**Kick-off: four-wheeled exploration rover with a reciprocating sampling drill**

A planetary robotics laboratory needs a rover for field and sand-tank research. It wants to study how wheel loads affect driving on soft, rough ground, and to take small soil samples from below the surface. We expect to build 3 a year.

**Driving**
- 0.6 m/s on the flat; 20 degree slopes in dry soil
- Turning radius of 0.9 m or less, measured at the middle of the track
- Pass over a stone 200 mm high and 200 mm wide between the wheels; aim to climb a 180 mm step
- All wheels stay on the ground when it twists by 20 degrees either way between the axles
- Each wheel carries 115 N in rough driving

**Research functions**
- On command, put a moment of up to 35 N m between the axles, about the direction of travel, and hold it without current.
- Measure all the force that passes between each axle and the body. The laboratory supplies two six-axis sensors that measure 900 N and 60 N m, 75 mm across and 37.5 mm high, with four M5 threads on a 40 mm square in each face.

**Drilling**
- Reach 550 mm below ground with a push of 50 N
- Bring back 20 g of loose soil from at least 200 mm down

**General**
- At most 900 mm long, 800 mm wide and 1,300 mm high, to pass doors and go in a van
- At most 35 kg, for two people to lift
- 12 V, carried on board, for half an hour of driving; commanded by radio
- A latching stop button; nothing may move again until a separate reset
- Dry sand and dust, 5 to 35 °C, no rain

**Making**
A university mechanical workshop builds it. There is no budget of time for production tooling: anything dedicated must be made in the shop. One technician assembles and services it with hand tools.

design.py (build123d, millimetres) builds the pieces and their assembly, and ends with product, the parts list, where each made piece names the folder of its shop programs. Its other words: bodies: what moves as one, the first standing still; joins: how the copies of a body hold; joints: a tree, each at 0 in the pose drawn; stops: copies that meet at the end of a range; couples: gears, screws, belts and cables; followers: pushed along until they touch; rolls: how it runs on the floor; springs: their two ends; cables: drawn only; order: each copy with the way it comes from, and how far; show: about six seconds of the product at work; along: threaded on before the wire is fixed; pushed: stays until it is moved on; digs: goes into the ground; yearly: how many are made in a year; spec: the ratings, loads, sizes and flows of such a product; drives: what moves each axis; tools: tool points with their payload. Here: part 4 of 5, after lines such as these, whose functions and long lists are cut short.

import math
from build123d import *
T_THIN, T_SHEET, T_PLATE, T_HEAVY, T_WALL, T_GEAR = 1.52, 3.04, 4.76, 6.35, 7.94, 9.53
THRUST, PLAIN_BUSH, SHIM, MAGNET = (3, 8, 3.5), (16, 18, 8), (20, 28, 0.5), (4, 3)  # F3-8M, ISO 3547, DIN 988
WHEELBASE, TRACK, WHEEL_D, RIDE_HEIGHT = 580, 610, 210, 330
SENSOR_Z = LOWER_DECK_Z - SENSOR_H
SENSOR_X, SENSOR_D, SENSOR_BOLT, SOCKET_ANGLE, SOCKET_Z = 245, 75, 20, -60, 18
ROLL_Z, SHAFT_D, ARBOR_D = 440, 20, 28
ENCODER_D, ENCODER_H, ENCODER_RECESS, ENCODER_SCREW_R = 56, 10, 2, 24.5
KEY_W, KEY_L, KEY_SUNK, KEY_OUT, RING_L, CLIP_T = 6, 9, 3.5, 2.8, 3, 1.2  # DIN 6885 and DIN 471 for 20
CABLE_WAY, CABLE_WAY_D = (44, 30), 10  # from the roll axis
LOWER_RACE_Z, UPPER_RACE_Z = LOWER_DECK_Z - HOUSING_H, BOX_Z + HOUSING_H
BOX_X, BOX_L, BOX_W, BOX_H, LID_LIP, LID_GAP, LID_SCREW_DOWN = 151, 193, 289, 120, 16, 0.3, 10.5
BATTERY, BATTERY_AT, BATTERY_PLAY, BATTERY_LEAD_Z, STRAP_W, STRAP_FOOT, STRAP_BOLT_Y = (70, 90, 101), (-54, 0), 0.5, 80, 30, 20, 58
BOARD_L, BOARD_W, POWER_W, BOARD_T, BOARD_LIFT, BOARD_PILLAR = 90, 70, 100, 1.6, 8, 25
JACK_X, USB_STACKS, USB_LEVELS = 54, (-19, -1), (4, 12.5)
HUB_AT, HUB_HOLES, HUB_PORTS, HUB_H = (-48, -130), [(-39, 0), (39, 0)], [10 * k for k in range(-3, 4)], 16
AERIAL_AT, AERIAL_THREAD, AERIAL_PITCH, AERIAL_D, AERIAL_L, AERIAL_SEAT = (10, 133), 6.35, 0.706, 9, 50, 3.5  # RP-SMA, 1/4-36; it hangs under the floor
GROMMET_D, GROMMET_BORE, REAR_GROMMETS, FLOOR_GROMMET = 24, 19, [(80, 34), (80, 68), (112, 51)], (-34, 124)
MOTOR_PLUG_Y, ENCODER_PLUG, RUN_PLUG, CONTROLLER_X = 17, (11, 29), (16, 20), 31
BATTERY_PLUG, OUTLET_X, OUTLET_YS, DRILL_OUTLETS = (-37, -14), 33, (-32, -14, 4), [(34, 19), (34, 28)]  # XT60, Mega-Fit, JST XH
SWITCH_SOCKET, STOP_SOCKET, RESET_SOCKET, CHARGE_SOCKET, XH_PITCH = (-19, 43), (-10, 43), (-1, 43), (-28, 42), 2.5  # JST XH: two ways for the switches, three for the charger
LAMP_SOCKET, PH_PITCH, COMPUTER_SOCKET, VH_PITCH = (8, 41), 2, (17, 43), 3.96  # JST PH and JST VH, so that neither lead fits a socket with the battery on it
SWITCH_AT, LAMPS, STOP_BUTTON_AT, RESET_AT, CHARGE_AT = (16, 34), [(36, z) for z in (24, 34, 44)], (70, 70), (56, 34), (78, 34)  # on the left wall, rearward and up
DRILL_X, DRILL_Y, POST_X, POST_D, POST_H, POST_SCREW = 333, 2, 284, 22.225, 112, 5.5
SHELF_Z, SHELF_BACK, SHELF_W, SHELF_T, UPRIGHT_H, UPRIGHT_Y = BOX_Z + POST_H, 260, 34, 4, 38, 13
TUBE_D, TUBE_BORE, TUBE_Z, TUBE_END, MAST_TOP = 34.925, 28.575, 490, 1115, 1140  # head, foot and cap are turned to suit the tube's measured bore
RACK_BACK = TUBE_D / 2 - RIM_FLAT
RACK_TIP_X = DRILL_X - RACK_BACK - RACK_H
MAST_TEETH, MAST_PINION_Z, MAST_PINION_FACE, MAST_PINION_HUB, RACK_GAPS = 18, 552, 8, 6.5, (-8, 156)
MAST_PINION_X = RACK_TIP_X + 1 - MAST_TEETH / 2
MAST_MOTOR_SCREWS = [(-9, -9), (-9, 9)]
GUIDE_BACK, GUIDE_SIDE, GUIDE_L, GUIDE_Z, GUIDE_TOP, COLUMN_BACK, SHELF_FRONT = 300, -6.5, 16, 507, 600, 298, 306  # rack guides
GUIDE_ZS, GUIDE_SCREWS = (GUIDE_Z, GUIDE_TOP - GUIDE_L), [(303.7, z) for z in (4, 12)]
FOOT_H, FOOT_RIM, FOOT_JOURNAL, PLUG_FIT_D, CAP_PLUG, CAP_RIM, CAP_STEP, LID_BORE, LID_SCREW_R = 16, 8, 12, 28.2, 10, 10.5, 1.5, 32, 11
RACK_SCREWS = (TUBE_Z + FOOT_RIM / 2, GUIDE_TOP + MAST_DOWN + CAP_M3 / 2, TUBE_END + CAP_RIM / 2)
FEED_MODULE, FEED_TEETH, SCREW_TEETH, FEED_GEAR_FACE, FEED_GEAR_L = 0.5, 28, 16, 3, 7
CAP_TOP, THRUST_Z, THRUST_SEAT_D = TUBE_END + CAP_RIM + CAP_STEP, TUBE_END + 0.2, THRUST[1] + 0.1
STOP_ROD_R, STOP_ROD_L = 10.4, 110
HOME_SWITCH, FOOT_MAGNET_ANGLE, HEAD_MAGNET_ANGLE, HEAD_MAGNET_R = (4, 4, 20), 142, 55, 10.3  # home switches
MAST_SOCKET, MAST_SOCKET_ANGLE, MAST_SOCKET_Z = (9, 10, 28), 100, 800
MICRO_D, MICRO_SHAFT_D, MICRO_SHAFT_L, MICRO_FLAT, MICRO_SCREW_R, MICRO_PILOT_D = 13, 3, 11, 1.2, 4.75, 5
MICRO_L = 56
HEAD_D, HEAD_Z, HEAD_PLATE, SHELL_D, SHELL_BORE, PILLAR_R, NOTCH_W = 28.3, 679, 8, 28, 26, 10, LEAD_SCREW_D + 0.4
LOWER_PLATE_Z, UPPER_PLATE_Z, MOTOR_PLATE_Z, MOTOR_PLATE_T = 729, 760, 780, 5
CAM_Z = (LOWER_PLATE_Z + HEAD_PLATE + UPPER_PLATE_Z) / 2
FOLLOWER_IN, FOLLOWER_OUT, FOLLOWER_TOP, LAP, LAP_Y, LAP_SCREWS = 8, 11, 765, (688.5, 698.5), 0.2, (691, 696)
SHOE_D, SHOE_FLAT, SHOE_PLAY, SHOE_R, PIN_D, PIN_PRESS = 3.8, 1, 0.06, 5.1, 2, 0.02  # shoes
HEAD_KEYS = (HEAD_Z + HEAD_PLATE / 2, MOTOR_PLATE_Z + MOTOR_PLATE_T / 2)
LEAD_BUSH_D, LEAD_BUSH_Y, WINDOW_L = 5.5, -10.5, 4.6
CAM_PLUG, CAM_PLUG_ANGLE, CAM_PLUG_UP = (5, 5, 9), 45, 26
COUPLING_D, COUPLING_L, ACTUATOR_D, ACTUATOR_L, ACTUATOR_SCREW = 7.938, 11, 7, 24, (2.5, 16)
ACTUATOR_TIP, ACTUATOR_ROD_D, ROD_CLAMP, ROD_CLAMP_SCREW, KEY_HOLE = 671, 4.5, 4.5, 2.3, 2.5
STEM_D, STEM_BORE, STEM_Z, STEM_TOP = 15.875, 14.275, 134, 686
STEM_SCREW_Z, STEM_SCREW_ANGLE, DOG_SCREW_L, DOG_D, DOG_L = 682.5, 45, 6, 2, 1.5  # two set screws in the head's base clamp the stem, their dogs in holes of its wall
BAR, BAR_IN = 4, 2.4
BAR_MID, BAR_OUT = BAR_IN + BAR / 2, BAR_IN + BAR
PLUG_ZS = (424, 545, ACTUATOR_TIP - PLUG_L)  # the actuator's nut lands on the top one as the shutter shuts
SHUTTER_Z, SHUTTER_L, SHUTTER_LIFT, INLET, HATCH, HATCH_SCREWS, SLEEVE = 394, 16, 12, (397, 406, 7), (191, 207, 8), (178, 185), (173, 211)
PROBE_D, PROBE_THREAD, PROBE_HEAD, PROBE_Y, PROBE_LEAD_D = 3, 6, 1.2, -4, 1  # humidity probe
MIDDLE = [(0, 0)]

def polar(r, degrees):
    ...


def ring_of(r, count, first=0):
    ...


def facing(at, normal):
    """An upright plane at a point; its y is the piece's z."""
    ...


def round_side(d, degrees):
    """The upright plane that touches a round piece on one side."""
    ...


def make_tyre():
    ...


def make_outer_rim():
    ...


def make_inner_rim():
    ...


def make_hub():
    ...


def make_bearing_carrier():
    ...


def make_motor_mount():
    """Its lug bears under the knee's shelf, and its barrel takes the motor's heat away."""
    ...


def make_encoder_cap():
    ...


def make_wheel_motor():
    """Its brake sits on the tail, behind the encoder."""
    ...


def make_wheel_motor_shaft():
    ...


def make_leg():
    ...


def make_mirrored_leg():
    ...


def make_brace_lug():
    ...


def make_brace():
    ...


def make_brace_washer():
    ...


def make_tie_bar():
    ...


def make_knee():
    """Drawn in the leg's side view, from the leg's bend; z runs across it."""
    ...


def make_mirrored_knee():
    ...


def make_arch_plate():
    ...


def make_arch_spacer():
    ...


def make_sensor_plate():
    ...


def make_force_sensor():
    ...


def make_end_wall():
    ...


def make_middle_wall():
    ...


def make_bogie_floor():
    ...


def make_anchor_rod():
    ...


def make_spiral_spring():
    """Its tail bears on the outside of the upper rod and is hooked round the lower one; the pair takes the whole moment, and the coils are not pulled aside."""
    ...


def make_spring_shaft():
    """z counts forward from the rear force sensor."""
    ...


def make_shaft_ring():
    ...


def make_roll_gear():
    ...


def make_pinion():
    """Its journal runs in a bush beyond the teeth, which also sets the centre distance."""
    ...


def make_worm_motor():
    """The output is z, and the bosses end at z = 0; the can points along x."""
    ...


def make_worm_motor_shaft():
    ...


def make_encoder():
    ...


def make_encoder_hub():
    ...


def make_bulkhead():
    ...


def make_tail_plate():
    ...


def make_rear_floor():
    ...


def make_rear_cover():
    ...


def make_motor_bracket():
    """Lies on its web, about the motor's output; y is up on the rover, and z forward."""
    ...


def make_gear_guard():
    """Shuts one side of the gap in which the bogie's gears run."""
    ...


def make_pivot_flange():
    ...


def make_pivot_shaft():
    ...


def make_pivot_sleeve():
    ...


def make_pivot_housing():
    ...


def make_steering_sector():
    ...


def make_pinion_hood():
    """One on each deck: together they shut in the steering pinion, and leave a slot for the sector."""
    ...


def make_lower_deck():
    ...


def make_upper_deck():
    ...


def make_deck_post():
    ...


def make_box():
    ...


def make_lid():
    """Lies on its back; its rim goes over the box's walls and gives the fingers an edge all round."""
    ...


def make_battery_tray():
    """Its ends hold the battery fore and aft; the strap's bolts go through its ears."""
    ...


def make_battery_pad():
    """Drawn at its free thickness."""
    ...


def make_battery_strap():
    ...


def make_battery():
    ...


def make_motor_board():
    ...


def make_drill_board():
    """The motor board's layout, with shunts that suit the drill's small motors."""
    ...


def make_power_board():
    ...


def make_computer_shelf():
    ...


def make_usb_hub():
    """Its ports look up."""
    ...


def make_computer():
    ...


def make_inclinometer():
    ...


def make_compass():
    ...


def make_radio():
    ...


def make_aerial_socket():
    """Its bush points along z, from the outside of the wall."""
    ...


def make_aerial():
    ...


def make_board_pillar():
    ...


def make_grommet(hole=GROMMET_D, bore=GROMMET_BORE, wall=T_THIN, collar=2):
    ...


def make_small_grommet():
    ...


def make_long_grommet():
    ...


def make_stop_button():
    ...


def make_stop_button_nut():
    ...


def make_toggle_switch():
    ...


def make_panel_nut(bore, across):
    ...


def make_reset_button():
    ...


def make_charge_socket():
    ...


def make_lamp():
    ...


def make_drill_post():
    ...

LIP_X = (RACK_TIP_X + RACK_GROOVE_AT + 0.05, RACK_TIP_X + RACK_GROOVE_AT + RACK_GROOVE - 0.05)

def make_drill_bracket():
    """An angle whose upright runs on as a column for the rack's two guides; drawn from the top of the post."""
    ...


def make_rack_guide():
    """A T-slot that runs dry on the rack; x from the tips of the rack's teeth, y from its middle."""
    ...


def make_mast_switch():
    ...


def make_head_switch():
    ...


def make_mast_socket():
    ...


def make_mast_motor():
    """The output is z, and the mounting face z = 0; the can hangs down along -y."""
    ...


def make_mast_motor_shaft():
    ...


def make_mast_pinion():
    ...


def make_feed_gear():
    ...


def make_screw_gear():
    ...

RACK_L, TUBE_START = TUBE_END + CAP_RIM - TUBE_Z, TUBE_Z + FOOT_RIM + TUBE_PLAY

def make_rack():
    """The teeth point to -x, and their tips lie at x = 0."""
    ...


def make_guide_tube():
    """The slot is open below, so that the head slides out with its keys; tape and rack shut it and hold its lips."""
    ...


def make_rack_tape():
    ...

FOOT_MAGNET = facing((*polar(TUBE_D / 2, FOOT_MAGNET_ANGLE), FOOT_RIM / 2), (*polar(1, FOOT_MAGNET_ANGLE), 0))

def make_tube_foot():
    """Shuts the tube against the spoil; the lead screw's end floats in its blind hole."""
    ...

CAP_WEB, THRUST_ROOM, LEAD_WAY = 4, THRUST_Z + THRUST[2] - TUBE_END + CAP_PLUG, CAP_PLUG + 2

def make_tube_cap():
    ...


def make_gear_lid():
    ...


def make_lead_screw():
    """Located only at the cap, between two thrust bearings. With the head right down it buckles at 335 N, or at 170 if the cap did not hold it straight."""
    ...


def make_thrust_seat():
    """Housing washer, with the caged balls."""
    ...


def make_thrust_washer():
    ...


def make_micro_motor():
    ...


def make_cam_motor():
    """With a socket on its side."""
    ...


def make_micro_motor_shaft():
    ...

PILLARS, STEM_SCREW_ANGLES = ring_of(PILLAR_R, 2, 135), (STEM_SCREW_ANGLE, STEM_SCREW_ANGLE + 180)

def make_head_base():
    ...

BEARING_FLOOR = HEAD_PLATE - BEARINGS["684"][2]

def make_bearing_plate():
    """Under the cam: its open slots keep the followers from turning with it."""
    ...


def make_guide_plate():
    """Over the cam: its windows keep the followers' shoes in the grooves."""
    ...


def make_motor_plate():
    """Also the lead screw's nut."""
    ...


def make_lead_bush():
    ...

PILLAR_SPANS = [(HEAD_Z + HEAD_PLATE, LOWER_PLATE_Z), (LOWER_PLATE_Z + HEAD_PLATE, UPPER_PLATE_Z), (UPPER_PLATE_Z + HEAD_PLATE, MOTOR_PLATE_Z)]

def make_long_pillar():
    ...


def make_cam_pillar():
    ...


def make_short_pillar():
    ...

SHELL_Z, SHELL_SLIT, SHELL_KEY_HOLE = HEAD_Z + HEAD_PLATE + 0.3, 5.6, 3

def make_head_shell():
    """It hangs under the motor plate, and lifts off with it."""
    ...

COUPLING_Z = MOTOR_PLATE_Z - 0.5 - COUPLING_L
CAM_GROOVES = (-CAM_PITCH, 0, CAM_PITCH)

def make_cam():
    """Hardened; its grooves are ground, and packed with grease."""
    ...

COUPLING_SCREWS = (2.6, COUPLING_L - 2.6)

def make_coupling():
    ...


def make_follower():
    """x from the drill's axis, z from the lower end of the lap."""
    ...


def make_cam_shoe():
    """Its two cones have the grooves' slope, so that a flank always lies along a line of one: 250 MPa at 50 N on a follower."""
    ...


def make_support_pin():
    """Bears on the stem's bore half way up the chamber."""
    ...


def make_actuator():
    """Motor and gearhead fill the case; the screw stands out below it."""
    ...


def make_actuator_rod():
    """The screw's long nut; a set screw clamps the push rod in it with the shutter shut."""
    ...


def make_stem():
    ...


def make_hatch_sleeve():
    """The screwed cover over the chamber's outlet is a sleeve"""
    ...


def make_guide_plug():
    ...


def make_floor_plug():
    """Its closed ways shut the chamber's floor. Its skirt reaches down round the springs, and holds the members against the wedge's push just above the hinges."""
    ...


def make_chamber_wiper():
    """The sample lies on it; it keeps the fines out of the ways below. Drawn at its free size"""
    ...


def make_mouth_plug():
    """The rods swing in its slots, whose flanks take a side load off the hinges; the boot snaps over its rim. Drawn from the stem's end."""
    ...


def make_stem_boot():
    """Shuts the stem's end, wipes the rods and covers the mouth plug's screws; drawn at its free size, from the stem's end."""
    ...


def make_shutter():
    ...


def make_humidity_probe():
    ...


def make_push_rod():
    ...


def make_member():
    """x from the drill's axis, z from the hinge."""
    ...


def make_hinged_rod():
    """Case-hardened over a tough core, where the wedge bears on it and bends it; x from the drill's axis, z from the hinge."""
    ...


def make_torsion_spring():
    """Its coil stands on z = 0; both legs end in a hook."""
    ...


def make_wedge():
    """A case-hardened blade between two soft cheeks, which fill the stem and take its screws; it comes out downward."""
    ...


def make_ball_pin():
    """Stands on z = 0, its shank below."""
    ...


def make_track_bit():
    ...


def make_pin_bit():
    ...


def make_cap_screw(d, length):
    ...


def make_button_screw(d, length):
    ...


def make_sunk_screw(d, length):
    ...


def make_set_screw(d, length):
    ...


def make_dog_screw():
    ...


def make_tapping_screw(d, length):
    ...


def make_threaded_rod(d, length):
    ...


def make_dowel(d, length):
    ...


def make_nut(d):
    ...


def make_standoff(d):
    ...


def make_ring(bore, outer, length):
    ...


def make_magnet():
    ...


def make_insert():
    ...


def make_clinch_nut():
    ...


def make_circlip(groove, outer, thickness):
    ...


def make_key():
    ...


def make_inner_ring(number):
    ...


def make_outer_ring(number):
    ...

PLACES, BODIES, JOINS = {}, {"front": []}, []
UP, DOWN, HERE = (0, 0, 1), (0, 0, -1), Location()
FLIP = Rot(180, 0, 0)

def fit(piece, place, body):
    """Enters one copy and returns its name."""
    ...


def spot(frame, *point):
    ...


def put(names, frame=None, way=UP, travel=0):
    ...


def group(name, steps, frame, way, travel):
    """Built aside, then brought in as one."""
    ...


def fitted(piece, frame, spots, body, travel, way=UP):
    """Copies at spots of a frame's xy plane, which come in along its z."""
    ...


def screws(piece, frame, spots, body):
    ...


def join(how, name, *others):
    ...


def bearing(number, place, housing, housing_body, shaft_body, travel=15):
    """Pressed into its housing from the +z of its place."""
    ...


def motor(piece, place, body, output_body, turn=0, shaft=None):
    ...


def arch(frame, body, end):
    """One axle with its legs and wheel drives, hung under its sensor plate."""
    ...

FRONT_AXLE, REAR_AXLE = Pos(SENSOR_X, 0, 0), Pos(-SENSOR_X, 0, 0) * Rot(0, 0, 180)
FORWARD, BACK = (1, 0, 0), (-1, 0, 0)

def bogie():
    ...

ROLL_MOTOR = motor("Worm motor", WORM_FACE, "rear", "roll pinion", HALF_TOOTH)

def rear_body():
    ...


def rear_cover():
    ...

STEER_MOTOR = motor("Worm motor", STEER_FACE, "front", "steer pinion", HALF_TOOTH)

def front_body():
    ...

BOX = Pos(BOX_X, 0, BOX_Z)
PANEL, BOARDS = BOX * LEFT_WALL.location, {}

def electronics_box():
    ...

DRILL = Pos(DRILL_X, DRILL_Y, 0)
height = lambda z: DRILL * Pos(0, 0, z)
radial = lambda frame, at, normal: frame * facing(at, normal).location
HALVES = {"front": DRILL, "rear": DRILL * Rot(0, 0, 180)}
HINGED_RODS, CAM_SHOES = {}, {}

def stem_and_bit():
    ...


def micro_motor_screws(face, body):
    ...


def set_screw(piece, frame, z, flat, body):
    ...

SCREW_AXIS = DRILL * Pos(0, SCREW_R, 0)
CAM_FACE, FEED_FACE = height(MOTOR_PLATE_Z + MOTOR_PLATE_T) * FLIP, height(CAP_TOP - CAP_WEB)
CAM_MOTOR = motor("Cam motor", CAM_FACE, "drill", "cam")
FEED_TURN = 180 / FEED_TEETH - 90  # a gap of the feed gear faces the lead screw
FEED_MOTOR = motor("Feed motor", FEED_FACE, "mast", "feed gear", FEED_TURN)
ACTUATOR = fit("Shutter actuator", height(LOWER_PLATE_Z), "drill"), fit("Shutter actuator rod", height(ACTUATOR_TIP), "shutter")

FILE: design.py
def drill_head():
    base, foot = fit("Head base", height(HEAD_Z), "drill"), fit("Tube foot", height(TUBE_Z), "mast")
    insert, magnet = fit("Insert M3", radial(DRILL, (-RACK_BACK, 0, RACK_SCREWS[0]), BACK), "mast"), height(TUBE_Z) * FOOT_MAGNET.offset(-MAGNET[1] - 0.2).location
    seated = fitted("Magnet", magnet, MIDDLE, "mast", 6)
    join("press", foot, insert, *seated["put"])  # the insert is knurled and melted in
    steps = [*group("foot", [put(foot), put(insert, DRILL, BACK, 6), seated], DRILL, UP, 215), put(fit("Lead screw", SCREW_AXIS * Pos(0, 0, TUBE_Z), "lead screw"), DRILL, UP, 15), put(base, DRILL, UP, 465)]
    steps += [set_screw("Dog screw M3x6", DRILL * Rot(0, 0, angle), STEM_SCREW_Z, STEM_D / 2 - DOG_L, "drill") for angle in STEM_SCREW_ANGLES]
    lower, upper, cam = fit("Bearing plate", height(LOWER_PLATE_Z), "drill"), fit("Guide plate", height(UPPER_PLATE_Z + HEAD_PLATE) * FLIP, "drill"), fit("Cam", height(CAM_Z), "cam")
    rings, pressed = zip(*[bearing("684", PLACES[piece][0] * Pos(0, 0, BEARING_FLOOR), piece + "-1", "drill", "cam", 6) for piece in ("Bearing plate", "Guide plate")])
    join("press", cam, *rings)
    steps += [fitted("Tie rod M2x110", height(HEAD_Z + 0.5 + 110), PILLARS, "drill", 10), fitted("Long pillar", height(PILLAR_SPANS[0][0]), PILLARS, "drill", 105),
              *group("lower plate", [put(lower), pressed[0], put(ACTUATOR, DRILL, DOWN, 6)], DRILL, UP, 470),
              set_screw("Set screw M2x2", DRILL * Rot(0, 0, -90), ACTUATOR_TIP + ROD_CLAMP_SCREW, 1, "shutter"), put(cam, DRILL, UP, 8), fitted("Cam pillar", height(PILLAR_SPANS[1][0]), PILLARS, "drill", 55)]
    for half, frame in HALVES.items():
        body = half + " member"
        follower = fit("Follower", frame * Pos(0, 0, LAP[0]), body)
        pins = [fit("Dowel 2x8", radial(frame, (SHOE_R - SHOE_D / 2, 0, CAM_Z + z), FORWARD), body) for z in CAM_GROOVES]
        CAM_SHOES[half] = shoes = [fit("Cam shoe", frame * Pos(SHOE_R, 0, CAM_Z + z), body) for z in CAM_GROOVES]
        for pin, shoe in zip(pins, shoes):
            join("press", pin, follower, shoe)
        steps += [*group(half + " follower", [put(follower), put(pins, frame, BACK, 9), put(shoes, frame, BACK, 5)], frame, FORWARD, 15),
                  screws("Cap screw M2x4", radial(frame, (BAR_MID, BAR / 2, 0), (0, 1, 0)), [(0, z) for z in LAP_SCREWS], body)]
    steps += [*group("upper plate", [put(upper), pressed[1]], DRILL, UP, 380), fitted("Short pillar", height(PILLAR_SPANS[2][0]), PILLARS, "drill", 25)]
    hub = height(COUPLING_Z)
    plate, liner = fit("Motor plate", height(MOTOR_PLATE_Z), "drill"), fit("Lead bush", height(MOTOR_PLATE_Z) * Pos(0, LEAD_BUSH_Y), "drill")
    magnet = fitted("Magnet", height(MOTOR_PLATE_Z + MOTOR_PLATE_T), [polar(HEAD_MAGNET_R, HEAD_MAGNET_ANGLE)], "drill", 6)
    shell = fit("Head shell", height(SHELL_Z), "drill")
    join("glue", plate, liner, shell, *magnet["put"])
    drive = [put(plate), put(liner, DRILL, UP, 7), magnet, put(CAM_MOTOR, DRILL, UP, 14), micro_motor_screws(CAM_FACE, "drill"),
             put(fit("Coupling", hub, "cam"), DRILL, DOWN, 8), set_screw("Set screw M2x3", hub, COUPLING_SCREWS[1], MICRO_FLAT, "cam"), put(shell, DRILL, DOWN, 15)]
    return [*steps, *group("cam drive", drive, DRILL, UP, 455), set_screw("Set screw M2x3", hub, COUPLING_SCREWS[0], MICRO_FLAT, "cam"),
            fitted("Nut M2", height(MOTOR_PLATE_Z + MOTOR_PLATE_T), PILLARS, "drill", 7),
            screws("Cap screw M2x4", DRILL * round_side(HEAD_D, 180).location, [(0, z) for z in HEAD_KEYS], "drill")]  # their heads are the keys


def thrust_bearing(place):
    """Its seat stands on the place."""
    return put([fit("Thrust seat", place, "mast"), fit("Thrust washer", place, "lead screw")], DRILL, UP, 25)


def stuck_on(piece, place, base, body, way=FORWARD):
    name = fit(piece, place, body)
    join("glue", name, base)
    return put(name, place, way, 10)


def bracket():
    name, outside = fit("Drill bracket", Pos(POST_X, 0, SHELF_Z), "front"), radial(HERE, (0, SHELF_W / 2, 0), (0, 1, 0))
    steps = [put(name), put([fit("Rack guide", Pos(RACK_TIP_X, DRILL_Y, z), "front") for z in GUIDE_ZS], HERE, (0, -1, 0), 10),
             screws("Sunk screw M3x16", outside, [(-x, at + z) for at in GUIDE_ZS for x, z in GUIDE_SCREWS], "front"), stuck_on("Mast switch", Pos(LIP_X[1], UPRIGHT_Y, GUIDE_Z), name, "front")]
    return group("bracket", steps, HERE, DOWN, GUIDE_TOP - TUBE_Z + 5)


HEAD_SWITCH = height(TUBE_END - STOP_ROD_L - HOME_SWITCH[2] / 2) * Rot(0, 0, HEAD_MAGNET_ANGLE)
MAST_PLUG = height(MAST_SOCKET_Z) * Rot(0, 0, MAST_SOCKET_ANGLE)


def mast():
    gear_z, tube = CAP_TOP + 0.05, fit("Guide tube", height(TUBE_START), "mast")
    steps = [put(tube, DRILL, UP, 650), thrust_bearing(SCREW_AXIS * Pos(0, 0, THRUST_Z + THRUST[2]) * FLIP)]
    cap = [put(fit("Tube cap", height(TUBE_END), "mast")), put(FEED_MOTOR, DRILL, DOWN, 35), micro_motor_screws(FEED_FACE, "mast"),
           fitted("Stop rod M4x110", height(TUBE_END), [(STOP_ROD_R, 0)], "mast", CAP_PLUG + 2, DOWN)]
    steps += [*group("tube cap", cap, DRILL, UP, 140), thrust_bearing(SCREW_AXIS * Pos(0, 0, CAP_TOP - THRUST[2]))]
    for piece, axis, body in (("Feed gear", DRILL * Rot(0, 0, FEED_TURN), "feed gear"), ("Screw gear", SCREW_AXIS, "lead screw")):
        place = axis * Pos(0, 0, gear_z)
        steps += [put(fit(piece, place, body), DRILL, UP, 12), set_screw("Set screw M2x2", place, (FEED_GEAR_L - FEED_GEAR_FACE) / 2, MICRO_FLAT, body)]
    teeth = radial(HERE, (RACK_TIP_X, DRILL_Y, 0), BACK)
    steps += [fitted("Nut M3", SCREW_AXIS * Pos(0, 0, gear_z + FEED_GEAR_L), MIDDLE, "lead screw", 5),  # run down on the gear until the thrust bearings have no play, and locked with compound
              put(fit("Gear lid", height(TUBE_END + CAP_RIM), "mast"), DRILL, UP, 15), screws("Sunk screw M2x20", height(MAST_TOP), ring_of(LID_SCREW_R, 2, -35), "mast"),
              stuck_on("Rack tape", height(TUBE_START), tube, "mast", BACK), stuck_on("Rack", Pos(RACK_TIP_X, DRILL_Y, TUBE_Z), "Rack tape-1", "mast", BACK),
              screws("Button screw M3x14", teeth, [(0, RACK_SCREWS[2])], "mast"), screws("Cap screw M3x6", teeth, [(0, RACK_SCREWS[1])], "mast"),
              stuck_on("Head switch", HEAD_SWITCH, tube, "mast"), stuck_on("Mast socket", MAST_PLUG, tube, "mast"),
              *bracket(), screws("Button screw M3x12", teeth, [(0, RACK_SCREWS[0])], "mast")]
    return steps


MAST_FACE = facing((MAST_PINION_X, SHELF_W / 2, MAST_PINION_Z), (0, -1, 0)).location
MAST_TURN = 6 * 360 / MAST_TEETH  # a tooth stands in the rack, and the set screw points up and back
MAST_MOTOR = motor("Mast motor", MAST_FACE, "front", "mast pinion", MAST_TURN)


def drill_on_post():
    wall = SHELF_W / 2 - UPRIGHT_Y
    pinion = MAST_FACE * Rot(0, 0, MAST_TURN) * Pos(0, 0, SHELF_W / 2 - DRILL_Y - MAST_PINION_FACE / 2 - MAST_PINION_HUB)
    return [*group("drill", [*stem_and_bit(), *drill_head(), *mast()], HERE, UP, 10), screws("Sunk screw M4x14", Pos(POST_X, 0, SHELF_Z + SHELF_T), ring_of(POST_SCREW, 2), "front"),
            put(MAST_MOTOR, MAST_FACE, DOWN, 22), screws("Button screw M3x8", MAST_FACE * Pos(0, 0, wall), MAST_MOTOR_SCREWS, "front"),
            put(fit("Mast pinion", pinion, "mast pinion"), MAST_FACE, UP, 30), set_screw("Set screw M3x5", pinion, MAST_PINION_HUB / 2, 2.5, "mast pinion")]


ORDER = [*bogie(), *rear_body(), *front_body(), *rear_cover(), *arch(FRONT_AXLE, "front", "front"), *arch(REAR_AXLE, "bogie", "rear"), *electronics_box(), *drill_on_post()]


# ======== cables
# Each bundle has a tie inside its grommet and two round its leg, which are not drawn

def cable(d, finish, *stretches):
    """Each stretch is a body followed by the points that it carries."""
    points = [(body, Vector(p)) for body, *ps in stretches for p in ps]
    ways = [(b[1] - a[1]).normalized() for a, b in zip(points, points[1:])]
    ways = [ways[0], *[(a + b).normalized() for a, b in zip(ways, ways[1:])], ways[-1]]
    return {"d": d, "finish": finish, "through": [[body, [round(v, 2) for v in p], [round(v, 3) for v in way]] for (body, p), way in zip(points, ways)]}


def terminal(board, y, reach=20):
    """The mouth of a plug on a board's rear edge, and the point where its lead may begin to bend."""
    return [spot(BOARDS[board], -BOARD_L / 2 - out, y, BOARD_T + 2.6) for out in (-3, reach)]


def encoder_plug(board, side, dx=0):
    x, y = ENCODER_PLUG[0] + dx, side * ENCODER_PLUG[1]
    return [spot(BOARDS[board], *p) for p in ((x, y, BOARD_T + 6), (x - 4, y - side * 3, BOARD_T + 16), (x - 18, y - side * 10, BOARD_T + 20 + dx / 3), (-50, y - side * 12 + dx, BOARD_T + 19))]


def through_wall(grommet, angle, r=6):
    """Two points, one on each side of a grommet in the box's rear wall."""
    (across, up), (a, b) = REAR_GROMMETS[grommet], polar(r, angle)
    return [spot(BOX, -BOX_L / 2 + dx, -across + a, up + b) for dx in (12, -8)]


def down_the_leg(x, side, beside=0):
    """A second cable runs beside the first."""
    way = math.copysign(1, x)
    run = [(85, 22, 292), (25, 48, 290), (6, 100, 248), (3, 146, 198)]
    return [*[(x - way * back, side * y, z - 1.3 * beside) for back, y, z in run], (x, side * (162 - beside), 160), (x, side * (165 - beside), 125)]


def encoder_loop(beside):
    """Down from the box, outside the steering sector's swing."""
    return [(x, y - beside, z) for x, y, z in ((24, -80, 482), (0, -90, 446), (-6, -92, 398))]


def under_the_cover(beside):
    """Up again from the loop's bottom, to a tie inside the rear cover's flange."""
    return [(x, y - beside, z) for x, y, z in ((-17, -84, 378), (-29, -70, 394), (-34, -52, 440), (-46, -43, 464), (-70, TAIL_WAY[0] + 1.7, TAIL_WAY[1]))]


def supply(d, board, reach, *way):
    """A bridge board's supply cable, and its fourth core, the run line, which leaves the sheath for a socket of its own."""
    (x, y), (mouth, bend) = RUN_PLUG, terminal(board, 0, reach)
    branch = [spot(BOARDS[board], *p) for p in ((-BOARD_L / 2 - 7, 0.5, 8), (-BOARD_L / 2 - 1, 2, 15), (-12, 10, 19), (x - 4, y, 17), (x, y, BOARD_T + 6))]
    return [cable(d, RED, ("front", *way, bend, mouth)), cable(1.2, BLACK, ("front", *way, bend, *branch))]


def leads(d, pins, *points):
    """A red and a black wire side by side, from two pins of a socket on the power board."""
    return [cable(d, colour, ("front", power(*pin), *[(x + s * XH_PITCH / 2, y, z) for x, y, z in points])) for pin, colour, s in zip(pins, (RED, BLACK), (1, -1))]


def pins_of(x, y, ways=2, pitch=XH_PITCH):
    return [(x, y + pitch * (k - (ways - 1) / 2)) for k in range(ways)]


def encoder_cores(board, side, *points):
    """They are cores of the mast's cable, drawn apart from where they leave its sheath"""
    return cable(1.5, BLACK, ("front", *encoder_plug(board, side), *points))


RED, BLACK = "red rubber", "black rubber"
AXLE_X, TAIL_WAY = WHEELBASE / 2, (-CABLE_WAY[0], ROLL_Z + CABLE_WAY[1])
usb_port = lambda stack, tier: [spot(BOARDS["Computer"], JACK_X + out, USB_STACKS[stack], BOARD_T + USB_LEVELS[tier]) for out in (-8, 28)]
hub_port = lambda k: [spot(BOARDS["USB hub"], HUB_PORTS[k], 0, HUB_H + out) for out in (-8, 28)]
in_box = lambda *points: [spot(BOX, *p) for p in points]
power = lambda x, y, z=BOARD_T + 10: spot(BOARDS["power"], x, y, z)
in_drill = lambda x, y, z: spot(DRILL, x, y, z)
LAMP_PINS = pins_of(*LAMP_SOCKET, 4, PH_PITCH)
FLOOR_HOLE = lambda dx, dy: [spot(BOX, FLOOR_GROMMET[0] + dx, FLOOR_GROMMET[1] + dy, z) for z in (6, -6)]
round_tube = lambda r, *places: [in_drill(*polar(TUBE_D / 2 + r, angle), z) for angle, z in places]
SHEATH_END = spot(BOX, FLOOR_GROMMET[0] - 3, FLOOR_GROMMET[1] - 3, 16)
RIBBON, RIBBON_R, LOOP_Z = 0.2, 11.4, (HEAD_Z + TUBE_Z + FOOT_H) / 2  # flex ribbons 3.5 wide
RIBBON_ROOT = in_drill(0, -8.3, HEAD_Z + HEAD_PLATE)


def into_the_tube(beside):
    """A ribbon is stuck to the outside of the tube from the mast's socket up, and goes in under the cap's rim."""
    wound = [(MAST_SOCKET_ANGLE - 19 * k, MAST_SOCKET_Z + 45 + 24 * k) for k in range(11)]
    return [*round_tube(0.4 + beside, (MAST_SOCKET_ANGLE, MAST_SOCKET_Z + MAST_SOCKET[2]), *wound, (-90, TUBE_END - 10), (-90, TUBE_END - 2)),
            in_drill(0, -16, TUBE_END + 0.6 + beside), in_drill(0, -13.3 + beside, TUBE_END - 2), in_drill(0, -12.6 + beside, TUBE_END - CAP_PLUG - 4)]


CABLES = [
    # wheel motors and their encoders
    cable(5, RED, ("front", *terminal("front wheels", -MOTOR_PLUG_Y), *through_wall(0, 240), (26, -88, 425), (34, -84, 360), (100, -56, 298), *down_the_leg(AXLE_X, -1))),
    cable(5, RED, ("front", *terminal("front wheels", MOTOR_PLUG_Y), *through_wall(0, 300), (27, -80, 426), (33, -76, 358), (92, -36, 300), *down_the_leg(AXLE_X, 1))),
    cable(5, RED, ("front", *terminal("rear wheels", -MOTOR_PLUG_Y), *through_wall(0, 120), (12, -90, 430), (8, -80, 340)), ("rear", (-30, -50, 265)), ("bogie", (-120, -30, 268), *down_the_leg(-AXLE_X, -1))),
    cable(5, RED, ("front", *terminal("rear wheels", MOTOR_PLUG_Y), *through_wall(0, 60), (13, -82, 432), (10, -72, 340)), ("rear", (-26, -34, 262)), ("bogie", (-120, 4, 266), *down_the_leg(-AXLE_X, 1))),
    cable(3, BLACK, ("front", *encoder_plug("front wheels", -1), *through_wall(2, 225, 4), (26, -104, 440), (34, -92, 358), (100, -58, 292), *down_the_leg(AXLE_X, -1, 4.3))),
    cable(3, BLACK, ("front", *encoder_plug("front wheels", 1), (110, -98, 462), *through_wall(2, 315, 4), (27, -98, 440), (33, -70, 352), (92, -36, 294), *down_the_leg(AXLE_X, 1, 4.3))),
    cable(3, BLACK, ("front", *encoder_plug("rear wheels", -1), *through_wall(2, 135, 4), (10, -104, 440), (6, -86, 338)), ("rear", (-30, -52, 260)), ("bogie", (-120, -30, 263), *down_the_leg(-AXLE_X, -1, 4.3))),
    cable(3, BLACK, ("front", *encoder_plug("rear wheels", 1), (110, -100, 478), *through_wall(2, 45, 4), (12, -98, 442), (8, -66, 336)), ("rear", (-26, -34, 257)), ("bogie", (-120, 4, 261), *down_the_leg(-AXLE_X, 1, 4.3))),
    # force sensors
    cable(4, BLACK, ("front", *hub_port(1), *in_box((-64, -116, 68), (-62, -97, 54), (-70, -88, 38)), *through_wall(0, 180), (20, -96, 428), (40, -92, 365), (130, -66, 352), (185, -35, SENSOR_Z + SOCKET_Z),
                     spot(PLACES["Force sensor"][1], *polar(SENSOR_D / 2 + 8, SOCKET_ANGLE), SOCKET_Z))),
    cable(4, BLACK, ("front", *hub_port(2), *in_box((-54, -114, 76), (-54, -88, 60), (-66, -76, 39)), *through_wall(0, 0), (20, -84, 434), (17, -79, 350)), ("rear", (-30, -62, 305), (-130, -78, 325)),
          ("bogie", (-185, -80, 352), (-210, -60, SENSOR_Z + SOCKET_Z), spot(PLACES["Force sensor"][0], *polar(SENSOR_D / 2 + 8, SOCKET_ANGLE), SOCKET_Z))),
    # chassis motors and absolute encoders; the three leads to the rear body hang in loops beside the pivot, with 80 to spare at full lock
    cable(5, RED, ("front", *terminal("chassis", -MOTOR_PLUG_Y), *through_wall(1, 180), (22, -104, 476), (2, -114, 440), (-6, -112, 392)),
          ("rear", (-22, -104, 372), (-38, -92, 388), (-44, -78, 430), (-64, -56, 448), (-86, -44, 434))),
    cable(5, RED, ("front", *terminal("chassis", MOTOR_PLUG_Y), *through_wall(1, 252), (4, -100, 450), (0, -98, 370), (6, -55, 305), (14, 10, 298), (22, 40, 312), (31, 44, 320))),
    cable(3, BLACK, ("front", *encoder_plug("chassis", -1), *through_wall(1, 324), (26, -72, 466), (4, -56, 447), (0, -ENCODER_D / 2 - 5, UPPER_RACE_Z + ENCODER_H / 2))),
    cable(3, BLACK, ("front", *encoder_plug("chassis", 1, -3), *through_wall(1, 36), *encoder_loop(0)), ("rear", *under_the_cover(0), (-130, TAIL_WAY[0] + 1.7, TAIL_WAY[1]), (-178, TAIL_WAY[0] + 1.7, TAIL_WAY[1]), (-190, -32, 478)),
          ("bogie", (-189, -10, 486), (-188, 0, ROLL_Z + ENCODER_D / 2 + 5))),
    cable(3, BLACK, ("front", *encoder_plug("chassis", 1, 3), *through_wall(1, 108), *encoder_loop(3.4)),
          ("rear", *under_the_cover(3.4), (-130, TAIL_WAY[0] - 1.7, TAIL_WAY[1]), (-182, TAIL_WAY[0] - 1.7, TAIL_WAY[1]), (-240, -46, 480), (-294, *TAIL_WAY), (-310, *TAIL_WAY), (-322, -30, 479), (-316, -9, 485), (-312, 0, ROLL_Z + ENCODER_D / 2 + 5))),
    # mast motor, its encoder and its home switch
    cable(3, BLACK, ("front", *terminal("feeds", -MOTOR_PLUG_Y, 14), *in_box((-30, 84, 18), (-31, 106, 20)), *FLOOR_HOLE(3, -4), (140, 114, 398), (255, 62, 408), (294, 36, 450), spot(MAST_FACE, 0, -74, -12.5))),
    cable(2, BLACK, ("front", *encoder_plug("feeds", -1), *in_box((-26, 100, 28)), *FLOOR_HOLE(5, 0), (142, 118, 402), (256, 65, 411), (298, 36, 450), spot(MAST_FACE, 4, -74, -12.5))),
    cable(1.5, BLACK, ("front", *encoder_plug("feeds", -1, 5), *in_box((-24, 104, 30)), *FLOOR_HOLE(5, 3), (142, 121, 404), (258, 68, 412), (306, 24, 450), (312, 14, 485), spot(PLACES["Mast switch"][0], 2, 2, 0))),
    # The mast's 20-core cable is tied to the mast motor's case and hangs in a loop to the socket half way up the tube; with the mast down the loop is 280 above the floor.
    cable(5, BLACK, ("front", SHEATH_END, *FLOOR_HOLE(-3, -3)[1:], (140, 116, 390), (255, 74, 402), (298, 48, 465), (300, 46, 550), (318, 53, 574), (333, 59, 550), (332, 58, 520), (331, 42, 503), (330, 26, 520), (330, 25, 550)),
          ("mast", *round_tube(MAST_SOCKET[0] / 2, (MAST_SOCKET_ANGLE, MAST_SOCKET_Z - 20), (MAST_SOCKET_ANGLE, MAST_SOCKET_Z)))),
    cable(2, BLACK, ("front", *terminal("feeds", MOTOR_PLUG_Y, 14), *in_box((-27, 110, 24), (-35, 118, 26)), SHEATH_END)),
    *[cable(2, BLACK, ("front", *terminal("head", s * MOTOR_PLUG_Y, 14), *in_box((-33 + 2 * s, 108 + 6 * s, 35)), SHEATH_END)) for s in (1, -1)],
    *[encoder_cores(board, side, *in_box((-30, 113, z)), SHEATH_END) for board, side, z in (("feeds", 1, 30), ("head", 1, 46), ("head", -1, 42))],
    *[cable(0.8, colour, ("mast", spot(HEAD_SWITCH, TUBE_D / 2 + 2, s / 2, 0), *round_tube(1.2, (HEAD_MAGNET_ANGLE + 10 + 1.5 * s, 960), (MAST_SOCKET_ANGLE - 12 + 1.5 * s, 890)),
                          spot(MAST_PLUG, TUBE_D / 2 + 3, s / 2, MAST_SOCKET[2]))) for colour, s in ((RED, -1), (BLACK, 1))],
    cable(RIBBON, BLACK, ("mast", *into_the_tube(0.5), in_drill(0, -7.5, 1085), in_drill(0, -6, CAP_TOP - CAP_WEB - MICRO_L + 3))),
    # The head's ribbon hangs down through the head's notches, on the side away from the lead screw, and rolls between tube and stem in a loop that moves half as far as the head.
    cable(RIBBON, BLACK, ("mast", *into_the_tube(0), *[in_drill(0, -RIBBON_R, z) for z in (1060, 900, 800, 700, LOOP_Z + 8, LOOP_Z + 1.6)], in_drill(0, -10, LOOP_Z)),
          ("drill", in_drill(0, -8.6, LOOP_Z + 1.6), in_drill(0, -8.6, LOOP_Z + 8), in_drill(0, -8.7, HEAD_Z - 2), in_drill(0, -9, HEAD_Z + 3), RIBBON_ROOT)),
    cable(RIBBON, BLACK, ("drill", RIBBON_ROOT, *[in_drill(0, -9.6, z) for z in (700, 760, 788)],
                          *[in_drill(*polar(MICRO_D / 2 + 0.4, CAM_PLUG_ANGLE - 27 * k), MOTOR_PLATE_Z + MOTOR_PLATE_T + CAM_PLUG_UP - 3 * k) for k in range(5, -1, -1)])),
    *[cable(0.8, colour, ("drill", RIBBON_ROOT, in_drill(s, -8, 700), in_drill(s, -7, 712), in_drill(1.5 * s, -ACTUATOR_D / 2, 722))) for colour, s in ((RED, -1), (BLACK, 1))],

    cable(PROBE_LEAD_D, BLACK, ("drill", RIBBON_ROOT, in_drill(0, -10.2, 695), in_drill(0, -7.2, 699), *[in_drill(0, PROBE_Y, z) for z in (695, 670, 550, PLUG_ZS[0])]),
          ("shutter", in_drill(0, PROBE_Y, SHUTTER_Z + SHUTTER_L + PROBE_HEAD))),
    # battery, rails and switches in the box
    *[cable(5, colour, ("front", *in_box((BATTERY_AT[0] + BATTERY[0] / 2 + 4, BATTERY_PLUG[1] + dy, 2 * T_THIN + BATTERY_LEAD_Z)), power(BATTERY_PLUG[0] - 6, BATTERY_PLUG[1] + dy, 69),
                        *[power(BATTERY_PLUG[0], BATTERY_PLUG[1] + dy, z) for z in (45, BOARD_T + 14)])) for colour, dy in ((RED, -3.6), (BLACK, 3.6))],
    *[core for k, (board, y) in enumerate(zip(("front wheels", "rear wheels", "chassis"), OUTLET_YS))
      for core in supply(5, board, 20, power(OUTLET_X, y, BOARD_T + 14), power(OUTLET_X, y, 38), power(5, y / 2 - 22, 58 + 9 * k),
                         *in_box((0, -40, 48 + 16 * k), (-18, -56, 30 + 24 * k), (-40, -70, 24 + 27 * k), (-38, -86, 16 + 27 * k)))],
    *[core for k, (board, at) in enumerate(zip(("feeds", "head"), DRILL_OUTLETS))
      for core in supply(3, board, 14, power(*at, BOARD_T + 6), power(*at, 25), power(10, 30 + 4 * k, 44 + 6 * k),
                         *in_box((0, 43, 40 + 14 * k), (-20, 58, 26 + 24 * k), (-35, 76, 24 + 22 * k), (-30, 87, 14 + 26 * k)))],
    *[wire for socket_at, ways, at, deep, z in ((SWITCH_SOCKET, 2, SWITCH_AT, 18, 54), (STOP_SOCKET, 2, STOP_BUTTON_AT, 36, 66), (RESET_SOCKET, 2, RESET_AT, 19, 62), (CHARGE_SOCKET, 3, CHARGE_AT, 13, 58))
      for wire in leads(1.6, pins_of(*socket_at, ways)[::ways - 1], power(*socket_at, z - 20), *in_box((-4, 46, z + 2), (-16, 60, z + 4)), spot(PANEL, at[0], (at[1] + z) / 2, -deep - 22), spot(PANEL, *at, -deep))],
    *leads(1.8, pins_of(*COMPUTER_SOCKET, 2, VH_PITCH), power(*COMPUTER_SOCKET, 70), power(24, 52, 88), spot(BOARDS["Computer"], -20, 24.5, 22), spot(BOARDS["Computer"], -20, 24.5, BOARD_T + 8.5)),
    *[wire for k, (x, z) in enumerate(LAMPS) for wire in leads(1, (LAMP_PINS[k], LAMP_PINS[-1]), power(6, 42, 50 + 2 * k), *in_box((-2, 48, 70 + 2 * k), (-22, 66, 66 + 2 * k), (-42, 104, 56 + k)),
                                                              spot(PANEL, x + 3, z + 4, 2 * k - 19), spot(PANEL, x, z, -6.5))],
    *[cable(2, BLACK, ("front", spot(BOARDS[name], 0, 0, high), spot(BOARDS[name], 0, 0, high + 16), *in_box((-78 + dx, 92, 60), (-60, 74 - dx, 104), (10, 64 - dx, 108)),
                       spot(BOARDS["Computer"], 10 - dx, 24.5, 26), spot(BOARDS["Computer"], 10 - dx, 24.5, BOARD_T + 8.5))) for name, high, dx in (("Inclinometer", 14, 0), ("Compass", 6, -5))],
    # radio and USB
    cable(1.8, BLACK, ("front", spot(BOARDS["Radio"], 9, 0, 6), *in_box((-48, -104, 40), (-38, -96, 96), (-36, -50, 113), (-36, 40, 113), (-24, 84, 110), (-10, 128, 70), (*AERIAL_AT, 30), (*AERIAL_AT, 11)))),
    cable(2.5, BLACK, ("front", spot(BOARDS["Radio"], -9, 0, 6), *in_box((-82, -106, 30), (-86, -118, 54), (-82, -128, 62)), *hub_port(0)[::-1])),
    cable(4, BLACK, ("front", spot(BOARDS["USB hub"], 30, 9, HUB_H), *in_box((-20, -118, 60), (-26, -90, 102), (-28, -40, 111), (-28, 40, 111), (-46, 66, 102), (-54, 82, 90)), *usb_port(1, 1)[::-1])),
    *[cable(2.5, BLACK, ("front", spot(BOARDS[board], CONTROLLER_X, -22, BOARD_T + 7), spot(BOARDS[board], CONTROLLER_X, -38, BOARD_T + 7), *in_box((58, -136, 24 + 25 * k), (6 - 8 * k, -135, 62 + 10 * k), (-16 - 12 * k, -132, 70 + 6 * k)),
                         *hub_port(5 - k)[::-1])) for k, board in enumerate(("front wheels", "rear wheels", "chassis"))],
    *[cable(2.5, BLACK, ("front", spot(BOARDS[board], CONTROLLER_X, -22, BOARD_T + 7), spot(BOARDS[board], CONTROLLER_X, -40, BOARD_T + 7),
                         *in_box((76 - 6 * k, 35, 42 + 18 * k), (56, 34 + 4 * k, 88), (-6, 48, 98 + 4 * k), (-40, 66 + 14 * k, 92 + 8 * k), (-49, 80 + 17 * k, 79 + 10 * k)), *usb_port(1 - k, k)[::-1]))
      for k, board in enumerate(("feeds", "head"))],
]


def copies(name, piece):
    return [place * piece for place in PLACES[name]]


if __name__ == "__main__":
    assembly = Compound(children=[
        *copies("Worm motor", make_worm_motor()),  # Worm motor
        *copies("Worm motor shaft", make_worm_motor_shaft()),  # Worm motor shaft
        *copies("Cam motor", make_cam_motor()),  # Cam motor
        *copies("Cam motor shaft", make_micro_motor_shaft()),  # Cam motor shaft
        *copies("Feed motor", make_micro_motor()),  # Feed motor
        *copies("Feed motor shaft", make_micro_motor_shaft()),  # Feed motor shaft
        *copies("Shutter actuator", make_actuator()),  # Shutter actuator
        *copies("Shutter actuator rod", make_actuator_rod()),  # Shutter actuator rod
        *copies("Mast motor", make_mast_motor()),  # Mast motor
        *copies("Mast motor shaft", make_mast_motor_shaft()),  # Mast motor shaft
        *copies("Force sensor", make_force_sensor()),  # Force sensor
        *copies("Bogie floor", make_bogie_floor()),  # Bogie floor
        *copies("Spring shaft", make_spring_shaft()),  # Spring shaft
        *copies("Middle wall", make_middle_wall()),  # Middle wall
        *copies("Spiral spring", make_spiral_spring()),  # Spiral spring
        *copies("Anchor rod", make_anchor_rod()),  # Anchor rod
        *copies("End wall", make_end_wall()),  # End wall
        *copies("Sensor plate", make_sensor_plate()),  # Sensor plate
        *copies("Joint encoder", make_encoder()),  # Joint encoder
        *copies("Joint encoder hub", make_encoder_hub()),  # Joint encoder hub
        *copies("Bulkhead", make_bulkhead()),  # Bulkhead
        *copies("Long grommet", make_long_grommet()),  # Long grommet
        *copies("Shaft ring", make_shaft_ring()),  # Shaft ring
        *copies("Key", make_key()),  # Key
        *copies("Roll gear", make_roll_gear()),  # Roll gear
        *copies("Tail plate", make_tail_plate()),  # Tail plate
        *copies("Rear floor", make_rear_floor()),  # Rear floor
        *copies("Motor bracket", make_motor_bracket()),  # Motor bracket
        *copies("Small grommet", make_small_grommet()),  # Small grommet
        *copies("Gear guard", make_gear_guard()),  # Gear guard
        *copies("Pinion", make_pinion()),  # Pinion
        *copies("Plain bush", make_ring(*PLAIN_BUSH)),  # Plain bush
        *copies("Shim ring", make_ring(SHIM[0] + 0.1, *SHIM[1:])),  # Shim ring
        *copies("Lower deck", make_lower_deck()),  # Lower deck
        *copies("Pivot housing", make_pivot_housing()),  # Pivot housing
        *copies("Pinion hood", make_pinion_hood()),  # Pinion hood
        *copies("Pivot shaft", make_pivot_shaft()),  # Pivot shaft
        *copies("Pivot flange", make_pivot_flange()),  # Pivot flange
        *copies("Pivot sleeve", make_pivot_sleeve()),  # Pivot sleeve
        *copies("Steering sector", make_steering_sector()),  # Steering sector
        *copies("Deck post", make_deck_post()),  # Deck post
        *copies("Upper deck", make_upper_deck()),  # Upper deck
        *copies("Drill post", make_drill_post()),  # Drill post
        *copies("Rear cover", make_rear_cover()),  # Rear cover
        *copies("Arch plate", make_arch_plate()),  # Arch plate
        *copies("Leg", make_leg()),  # Leg
        *copies("Brace", make_brace()),  # Brace
        *copies("Brace lug", make_brace_lug()),  # Brace lug
        *copies("Brace washer", make_brace_washer()),  # Brace washer
        *copies("Knee", make_knee()),  # Knee
        *copies("Motor mount", make_motor_mount()),  # Motor mount
        *copies("Bearing carrier", make_bearing_carrier()),  # Bearing carrier
        *copies("Hub", make_hub()),  # Hub
        *copies("Wheel motor", make_wheel_motor()),  # Wheel motor
        *copies("Wheel motor shaft", make_wheel_motor_shaft()),  # Wheel motor shaft
        *copies("Encoder cap", make_encoder_cap()),  # Encoder cap
        *copies("Tyre", make_tyre()),  # Tyre
        *copies("Outer rim", make_outer_rim()),  # Outer rim
        *copies("Inner rim", make_inner_rim()),  # Inner rim
        *copies("Mirrored leg", make_mirrored_leg()),  # Mirrored leg
        *copies("Mirrored knee", make_mirrored_knee()),  # Mirrored knee
        *copies("Tie bar", make_tie_bar()),  # Tie bar
        *copies("Arch spacer", make_arch_spacer()),  # Arch spacer
        *copies("Box", make_box()),  # Box
        *copies("Lamp", make_lamp()),  # Lamp
        *copies("Grommet", make_grommet()),  # Grommet
        *copies("Battery", make_battery()),  # Battery
        *copies("Battery strap", make_battery_strap()),  # Battery strap
        *copies("Battery tray", make_battery_tray()),  # Battery tray
        *copies("Battery pad", make_battery_pad()),  # Battery pad
        *copies("Computer shelf", make_computer_shelf()),  # Computer shelf
        *copies("USB hub", make_usb_hub()),  # USB hub
        *copies("Computer", make_computer()),  # Computer
        *copies("Inclinometer", make_inclinometer()),  # Inclinometer
        *copies("Compass", make_compass()),  # Compass
        *copies("Radio", make_radio()),  # Radio
        *copies("Aerial socket", make_aerial_socket()),  # Aerial socket
        *copies("Aerial nut", make_panel_nut(AERIAL_THREAD, 8)),  # Aerial nut
        *copies("Aerial", make_aerial()),  # Aerial
        *copies("Stop button", make_stop_button()),  # Stop button
        *copies("Stop button nut", make_stop_button_nut()),  # Stop button nut
        *copies("Toggle switch", make_toggle_switch()),  # Toggle switch
        *copies("Switch nut", make_panel_nut(6, 8)),  # Switch nut
        *copies("Reset button", make_reset_button()),  # Reset button
        *copies("Button nut", make_panel_nut(7, 10)),  # Button nut
        *copies("Charge socket", make_charge_socket()),  # Charge socket
        *copies("Socket nut", make_panel_nut(8, 11)),  # Socket nut
        *copies("Power board", make_power_board()),  # Power board
        *copies("Motor board", make_motor_board()),  # Motor board
        *copies("Drill board", make_drill_board()),  # Drill board
        *copies("Board pillar", make_board_pillar()),  # Board pillar
        *copies("Lid", make_lid()),  # Lid
        *copies("Clinch nut M3", make_clinch_nut()),  # Clinch nut M3
        *copies("Member", make_member()),  # Member
        *copies("Hinged rod", make_hinged_rod()),  # Hinged rod
        *copies("Track bit", make_track_bit()),  # Track bit
        *copies("Support pin", make_support_pin()),  # Support pin
        *copies("Torsion spring", make_torsion_spring()),  # Torsion spring
        *copies("Pin bit", make_pin_bit()),  # Pin bit
        *copies("Ball pin", make_ball_pin()),  # Ball pin
        *copies("Wedge", make_wedge()),  # Wedge
        *copies("Guide plug", make_guide_plug()),  # Guide plug
        *copies("Floor plug", make_floor_plug()),  # Floor plug
        *copies("Chamber wiper", make_chamber_wiper()),  # Chamber wiper
        *copies("Mouth plug", make_mouth_plug()),  # Mouth plug
        *copies("Stem boot", make_stem_boot()),  # Stem boot
        *copies("Shutter", make_shutter()),  # Shutter
        *copies("Humidity probe", make_humidity_probe()),  # Humidity probe
        *copies("Push rod", make_push_rod()),  # Push rod
        *copies("Stem", make_stem()),  # Stem
        *copies("Hatch sleeve", make_hatch_sleeve()),  # Hatch sleeve
        *copies("Head base", make_head_base()),  # Head base
        *copies("Tube foot", make_tube_foot()),  # Tube foot
        *copies("Insert M3", make_insert()),  # Insert M3
        *copies("Lead screw", make_lead_screw()),  # Lead screw
        *copies("Thrust seat", make_thrust_seat()),  # Thrust seat
        *copies("Thrust washer", make_thrust_washer()),  # Thrust washer
        *copies("Magnet", make_magnet()),  # Magnet
        *copies("Bearing plate", make_bearing_plate()),  # Bearing plate
        *copies("Guide plate", make_guide_plate()),  # Guide plate
        *copies("Cam", make_cam()),  # Cam
        *copies("Long pillar", make_long_pillar()),  # Long pillar
        *copies("Cam pillar", make_cam_pillar()),  # Cam pillar
        *copies("Follower", make_follower()),  # Follower
        *copies("Cam shoe", make_cam_shoe()),  # Cam shoe
        *copies("Short pillar", make_short_pillar()),  # Short pillar
        *copies("Motor plate", make_motor_plate()),  # Motor plate
        *copies("Lead bush", make_lead_bush()),  # Lead bush
        *copies("Coupling", make_coupling()),  # Coupling
        *copies("Head shell", make_head_shell()),  # Head shell
        *copies("Guide tube", make_guide_tube()),  # Guide tube
        *copies("Tube cap", make_tube_cap()),  # Tube cap
        *copies("Feed gear", make_feed_gear()),  # Feed gear
        *copies("Screw gear", make_screw_gear()),  # Screw gear
        *copies("Gear lid", make_gear_lid()),  # Gear lid
        *copies("Rack", make_rack()),  # Rack
        *copies("Drill bracket", make_drill_bracket()),  # Drill bracket
        *copies("Rack guide", make_rack_guide()),  # Rack guide
        *copies("Rack tape", make_rack_tape()),  # Rack tape
        *copies("Mast switch", make_mast_switch()),  # Mast switch
        *copies("Head switch", make_head_switch()),  # Head switch
        *copies("Mast socket", make_mast_socket()),  # Mast socket
        *copies("Mast pinion", make_mast_pinion()),  # Mast pinion
        *copies("Bearing 6004 inner", make_inner_ring("6004")),  # Bearing 6004 inner
        *copies("Bearing 6004 outer", make_outer_ring("6004")),  # Bearing 6004 outer
        *copies("Bearing 6802 inner", make_inner_ring("6802")),  # Bearing 6802 inner
        *copies("Bearing 6802 outer", make_outer_ring("6802")),  # Bearing 6802 outer
        *copies("Bearing 6804 inner", make_inner_ring("6804")),  # Bearing 6804 inner
        *copies("Bearing 6804 outer", make_outer_ring("6804")),  # Bearing 6804 outer
        *copies("Bearing 684 inner", make_inner_ring("684")),  # Bearing 684 inner
        *copies("Bearing 684 outer", make_outer_ring("684")),  # Bearing 684 outer
        *copies("Button screw M3x12", make_button_screw(3, 12)),  # Button screw M3x12
        *copies("Button screw M3x14", make_button_screw(3, 14)),  # Button screw M3x14
        *copies("Button screw M3x6", make_button_screw(3, 6)),  # Button screw M3x6
        *copies("Button screw M3x8", make_button_screw(3, 8)),  # Button screw M3x8
        *copies("Button screw M4x10", make_button_screw(4, 10)),  # Button screw M4x10
        *copies("Button screw M4x12", make_button_screw(4, 12)),  # Button screw M4x12
        *copies("Button screw M4x16", make_button_screw(4, 16)),  # Button screw M4x16
        *copies("Button screw M4x6", make_button_screw(4, 6)),  # Button screw M4x6
        *copies("Button screw M5x12", make_button_screw(5, 12)),  # Button screw M5x12
        *copies("Button screw M6x14", make_button_screw(6, 14)),  # Button screw M6x14
        *copies("Button screw M6x16", make_button_screw(6, 16)),  # Button screw M6x16
        *copies("Cap screw M1.6x5", make_cap_screw(1.6, 5)),  # Cap screw M1.6x5
        *copies("Cap screw M2.5x6", make_cap_screw(2.5, 6)),  # Cap screw M2.5x6
        *copies("Cap screw M2x4", make_cap_screw(2, 4)),  # Cap screw M2x4
        *copies("Cap screw M2x8", make_cap_screw(2, 8)),  # Cap screw M2x8
        *copies("Cap screw M3x12", make_cap_screw(3, 12)),  # Cap screw M3x12
        *copies("Cap screw M3x6", make_cap_screw(3, 6)),  # Cap screw M3x6
        *copies("Cap screw M3x8", make_cap_screw(3, 8)),  # Cap screw M3x8
        *copies("Cap screw M4x10", make_cap_screw(4, 10)),  # Cap screw M4x10
        *copies("Cap screw M4x12", make_cap_screw(4, 12)),  # Cap screw M4x12
        *copies("Cap screw M4x16", make_cap_screw(4, 16)),  # Cap screw M4x16
        *copies("Cap screw M4x30", make_cap_screw(4, 30)),  # Cap screw M4x30
        *copies("Cap screw M5x14", make_cap_screw(5, 14)),  # Cap screw M5x14
        *copies("Cap screw M5x28", make_cap_screw(5, 28)),  # Cap screw M5x28
        *copies("Circlip 15", make_circlip(14.3, 19, 1)),  # Circlip 15
        *copies("Circlip 20", make_circlip(19, 25, CLIP_T)),  # Circlip 20
        *copies("Dowel 10x28", make_dowel(10, 28)),  # Dowel 10x28
        *copies("Dowel 2x6", make_dowel(2, 6)),  # Dowel 2x6
        *copies("Dowel 2x8", make_dowel(2, 8)),  # Dowel 2x8
        *copies("Dowel 6x30", make_dowel(6, 30)),  # Dowel 6x30
        *copies("Nut M2", make_nut(2)),  # Nut M2
        *copies("Nut M3", make_nut(3)),  # Nut M3
        *copies("Nut M4", make_nut(4)),  # Nut M4
        *copies("Nut M5", make_nut(5)),  # Nut M5
        *copies("Rim screw M4x14", make_sunk_screw(4, 14)),  # Rim screw M4x14
        *copies("Set screw M2x2", make_set_screw(2, 2)),  # Set screw M2x2
        *copies("Set screw M2x3", make_set_screw(2, 3)),  # Set screw M2x3
        *copies("Set screw M2x4", make_set_screw(2, 4)),  # Set screw M2x4
        *copies("Set screw M3x5", make_set_screw(3, 5)),  # Set screw M3x5
        *copies("Dog screw M3x6", make_dog_screw()),  # Dog screw M3x6
        *copies("Set screw M4x6", make_set_screw(4, 6)),  # Set screw M4x6
        *copies("Standoff M2.5", make_standoff(2.5)),  # Standoff M2.5
        *copies("Standoff M3", make_standoff(3)),  # Standoff M3
        *copies("Stop rod M4x110", make_threaded_rod(4, STOP_ROD_L)),  # Stop rod M4x110
        *copies("Sunk screw M2x20", make_sunk_screw(2, 20)),  # Sunk screw M2x20
        *copies("Sunk screw M2x6", make_sunk_screw(2, 6)),  # Sunk screw M2x6
        *copies("Sunk screw M3x16", make_sunk_screw(3, 16)),  # Sunk screw M3x16
        *copies("Sunk screw M4x12", make_sunk_screw(4, 12)),  # Sunk screw M4x12
        *copies("Sunk screw M4x14", make_sunk_screw(4, 14)),  # Sunk screw M4x14
        *copies("Sunk screw M5x50", make_sunk_screw(5, 50)),  # Sunk screw M5x50
        *copies("Tapping screw 2.9x9.5", make_tapping_screw(2.9, 9.5)),  # Tapping screw 2.9x9.5
        *copies("Tie rod M2x110", make_threaded_rod(2, 110)),  # Tie rod M2x110
    ])

ALUMINIUM, SHEET, STRONG, STAINLESS, STEEL, ACETAL, BRONZE = "aluminium 6061-T6", "aluminium 5052-H32", "aluminium 7075-T6", "stainless steel 303", "steel C45", "acetal (POM)", "phosphor bronze"
GEAR_STEEL, CASE_STEEL, BLADE_STEEL = "alloy steel 42CrMo4", "case-hardening steel 16MnCr5", "stainless steel 420"
GREY, SILVER, STEEL_BLUE, ORANGE, BOX_BLUE = "#a9a9a9 paint", "aluminium", "#a3b2cf paint", "#dd9166 paint", "#8796b4 paint"
MADE = [
    ("Outer rim", ALUMINIUM, ORANGE), ("Inner rim", ALUMINIUM, ORANGE), ("Hub", STAINLESS, "stainless steel"), ("Bearing carrier", ALUMINIUM, SILVER),
    ("Motor mount", ALUMINIUM, "black paint"), ("Encoder cap", "PA12", "#86a03c plastic"), ("Knee", ALUMINIUM, "black paint"), ("Mirrored knee", ALUMINIUM, "black paint"),
    ("Leg", SHEET, SILVER), ("Mirrored leg", SHEET, SILVER), ("Brace", SHEET, SILVER), ("Brace lug", SHEET, SILVER), ("Tie bar", SHEET, SILVER),
    ("Arch plate", ALUMINIUM, SILVER), ("Arch spacer", ALUMINIUM, SILVER), ("Sensor plate", ALUMINIUM, SILVER),
    ("Bogie floor", ALUMINIUM, STEEL_BLUE), ("End wall", ALUMINIUM, STEEL_BLUE), ("Middle wall", ALUMINIUM, STEEL_BLUE), ("Anchor rod", BLADE_STEEL, "stainless steel"),
    ("Spring shaft", STEEL, "blackened steel"), ("Shaft ring", ALUMINIUM, SILVER), ("Roll gear", GEAR_STEEL, "blackened steel"), ("Pinion", GEAR_STEEL, "blackened steel"),
    ("Bulkhead", ALUMINIUM, SILVER), ("Tail plate", ALUMINIUM, SILVER), ("Rear floor", ALUMINIUM, SILVER), ("Rear cover", SHEET, GREY), ("Motor bracket", SHEET, STEEL_BLUE),
    ("Gear guard", "PA12", "#a3b2cf plastic"), ("Pinion hood", "PA12", "black plastic"),
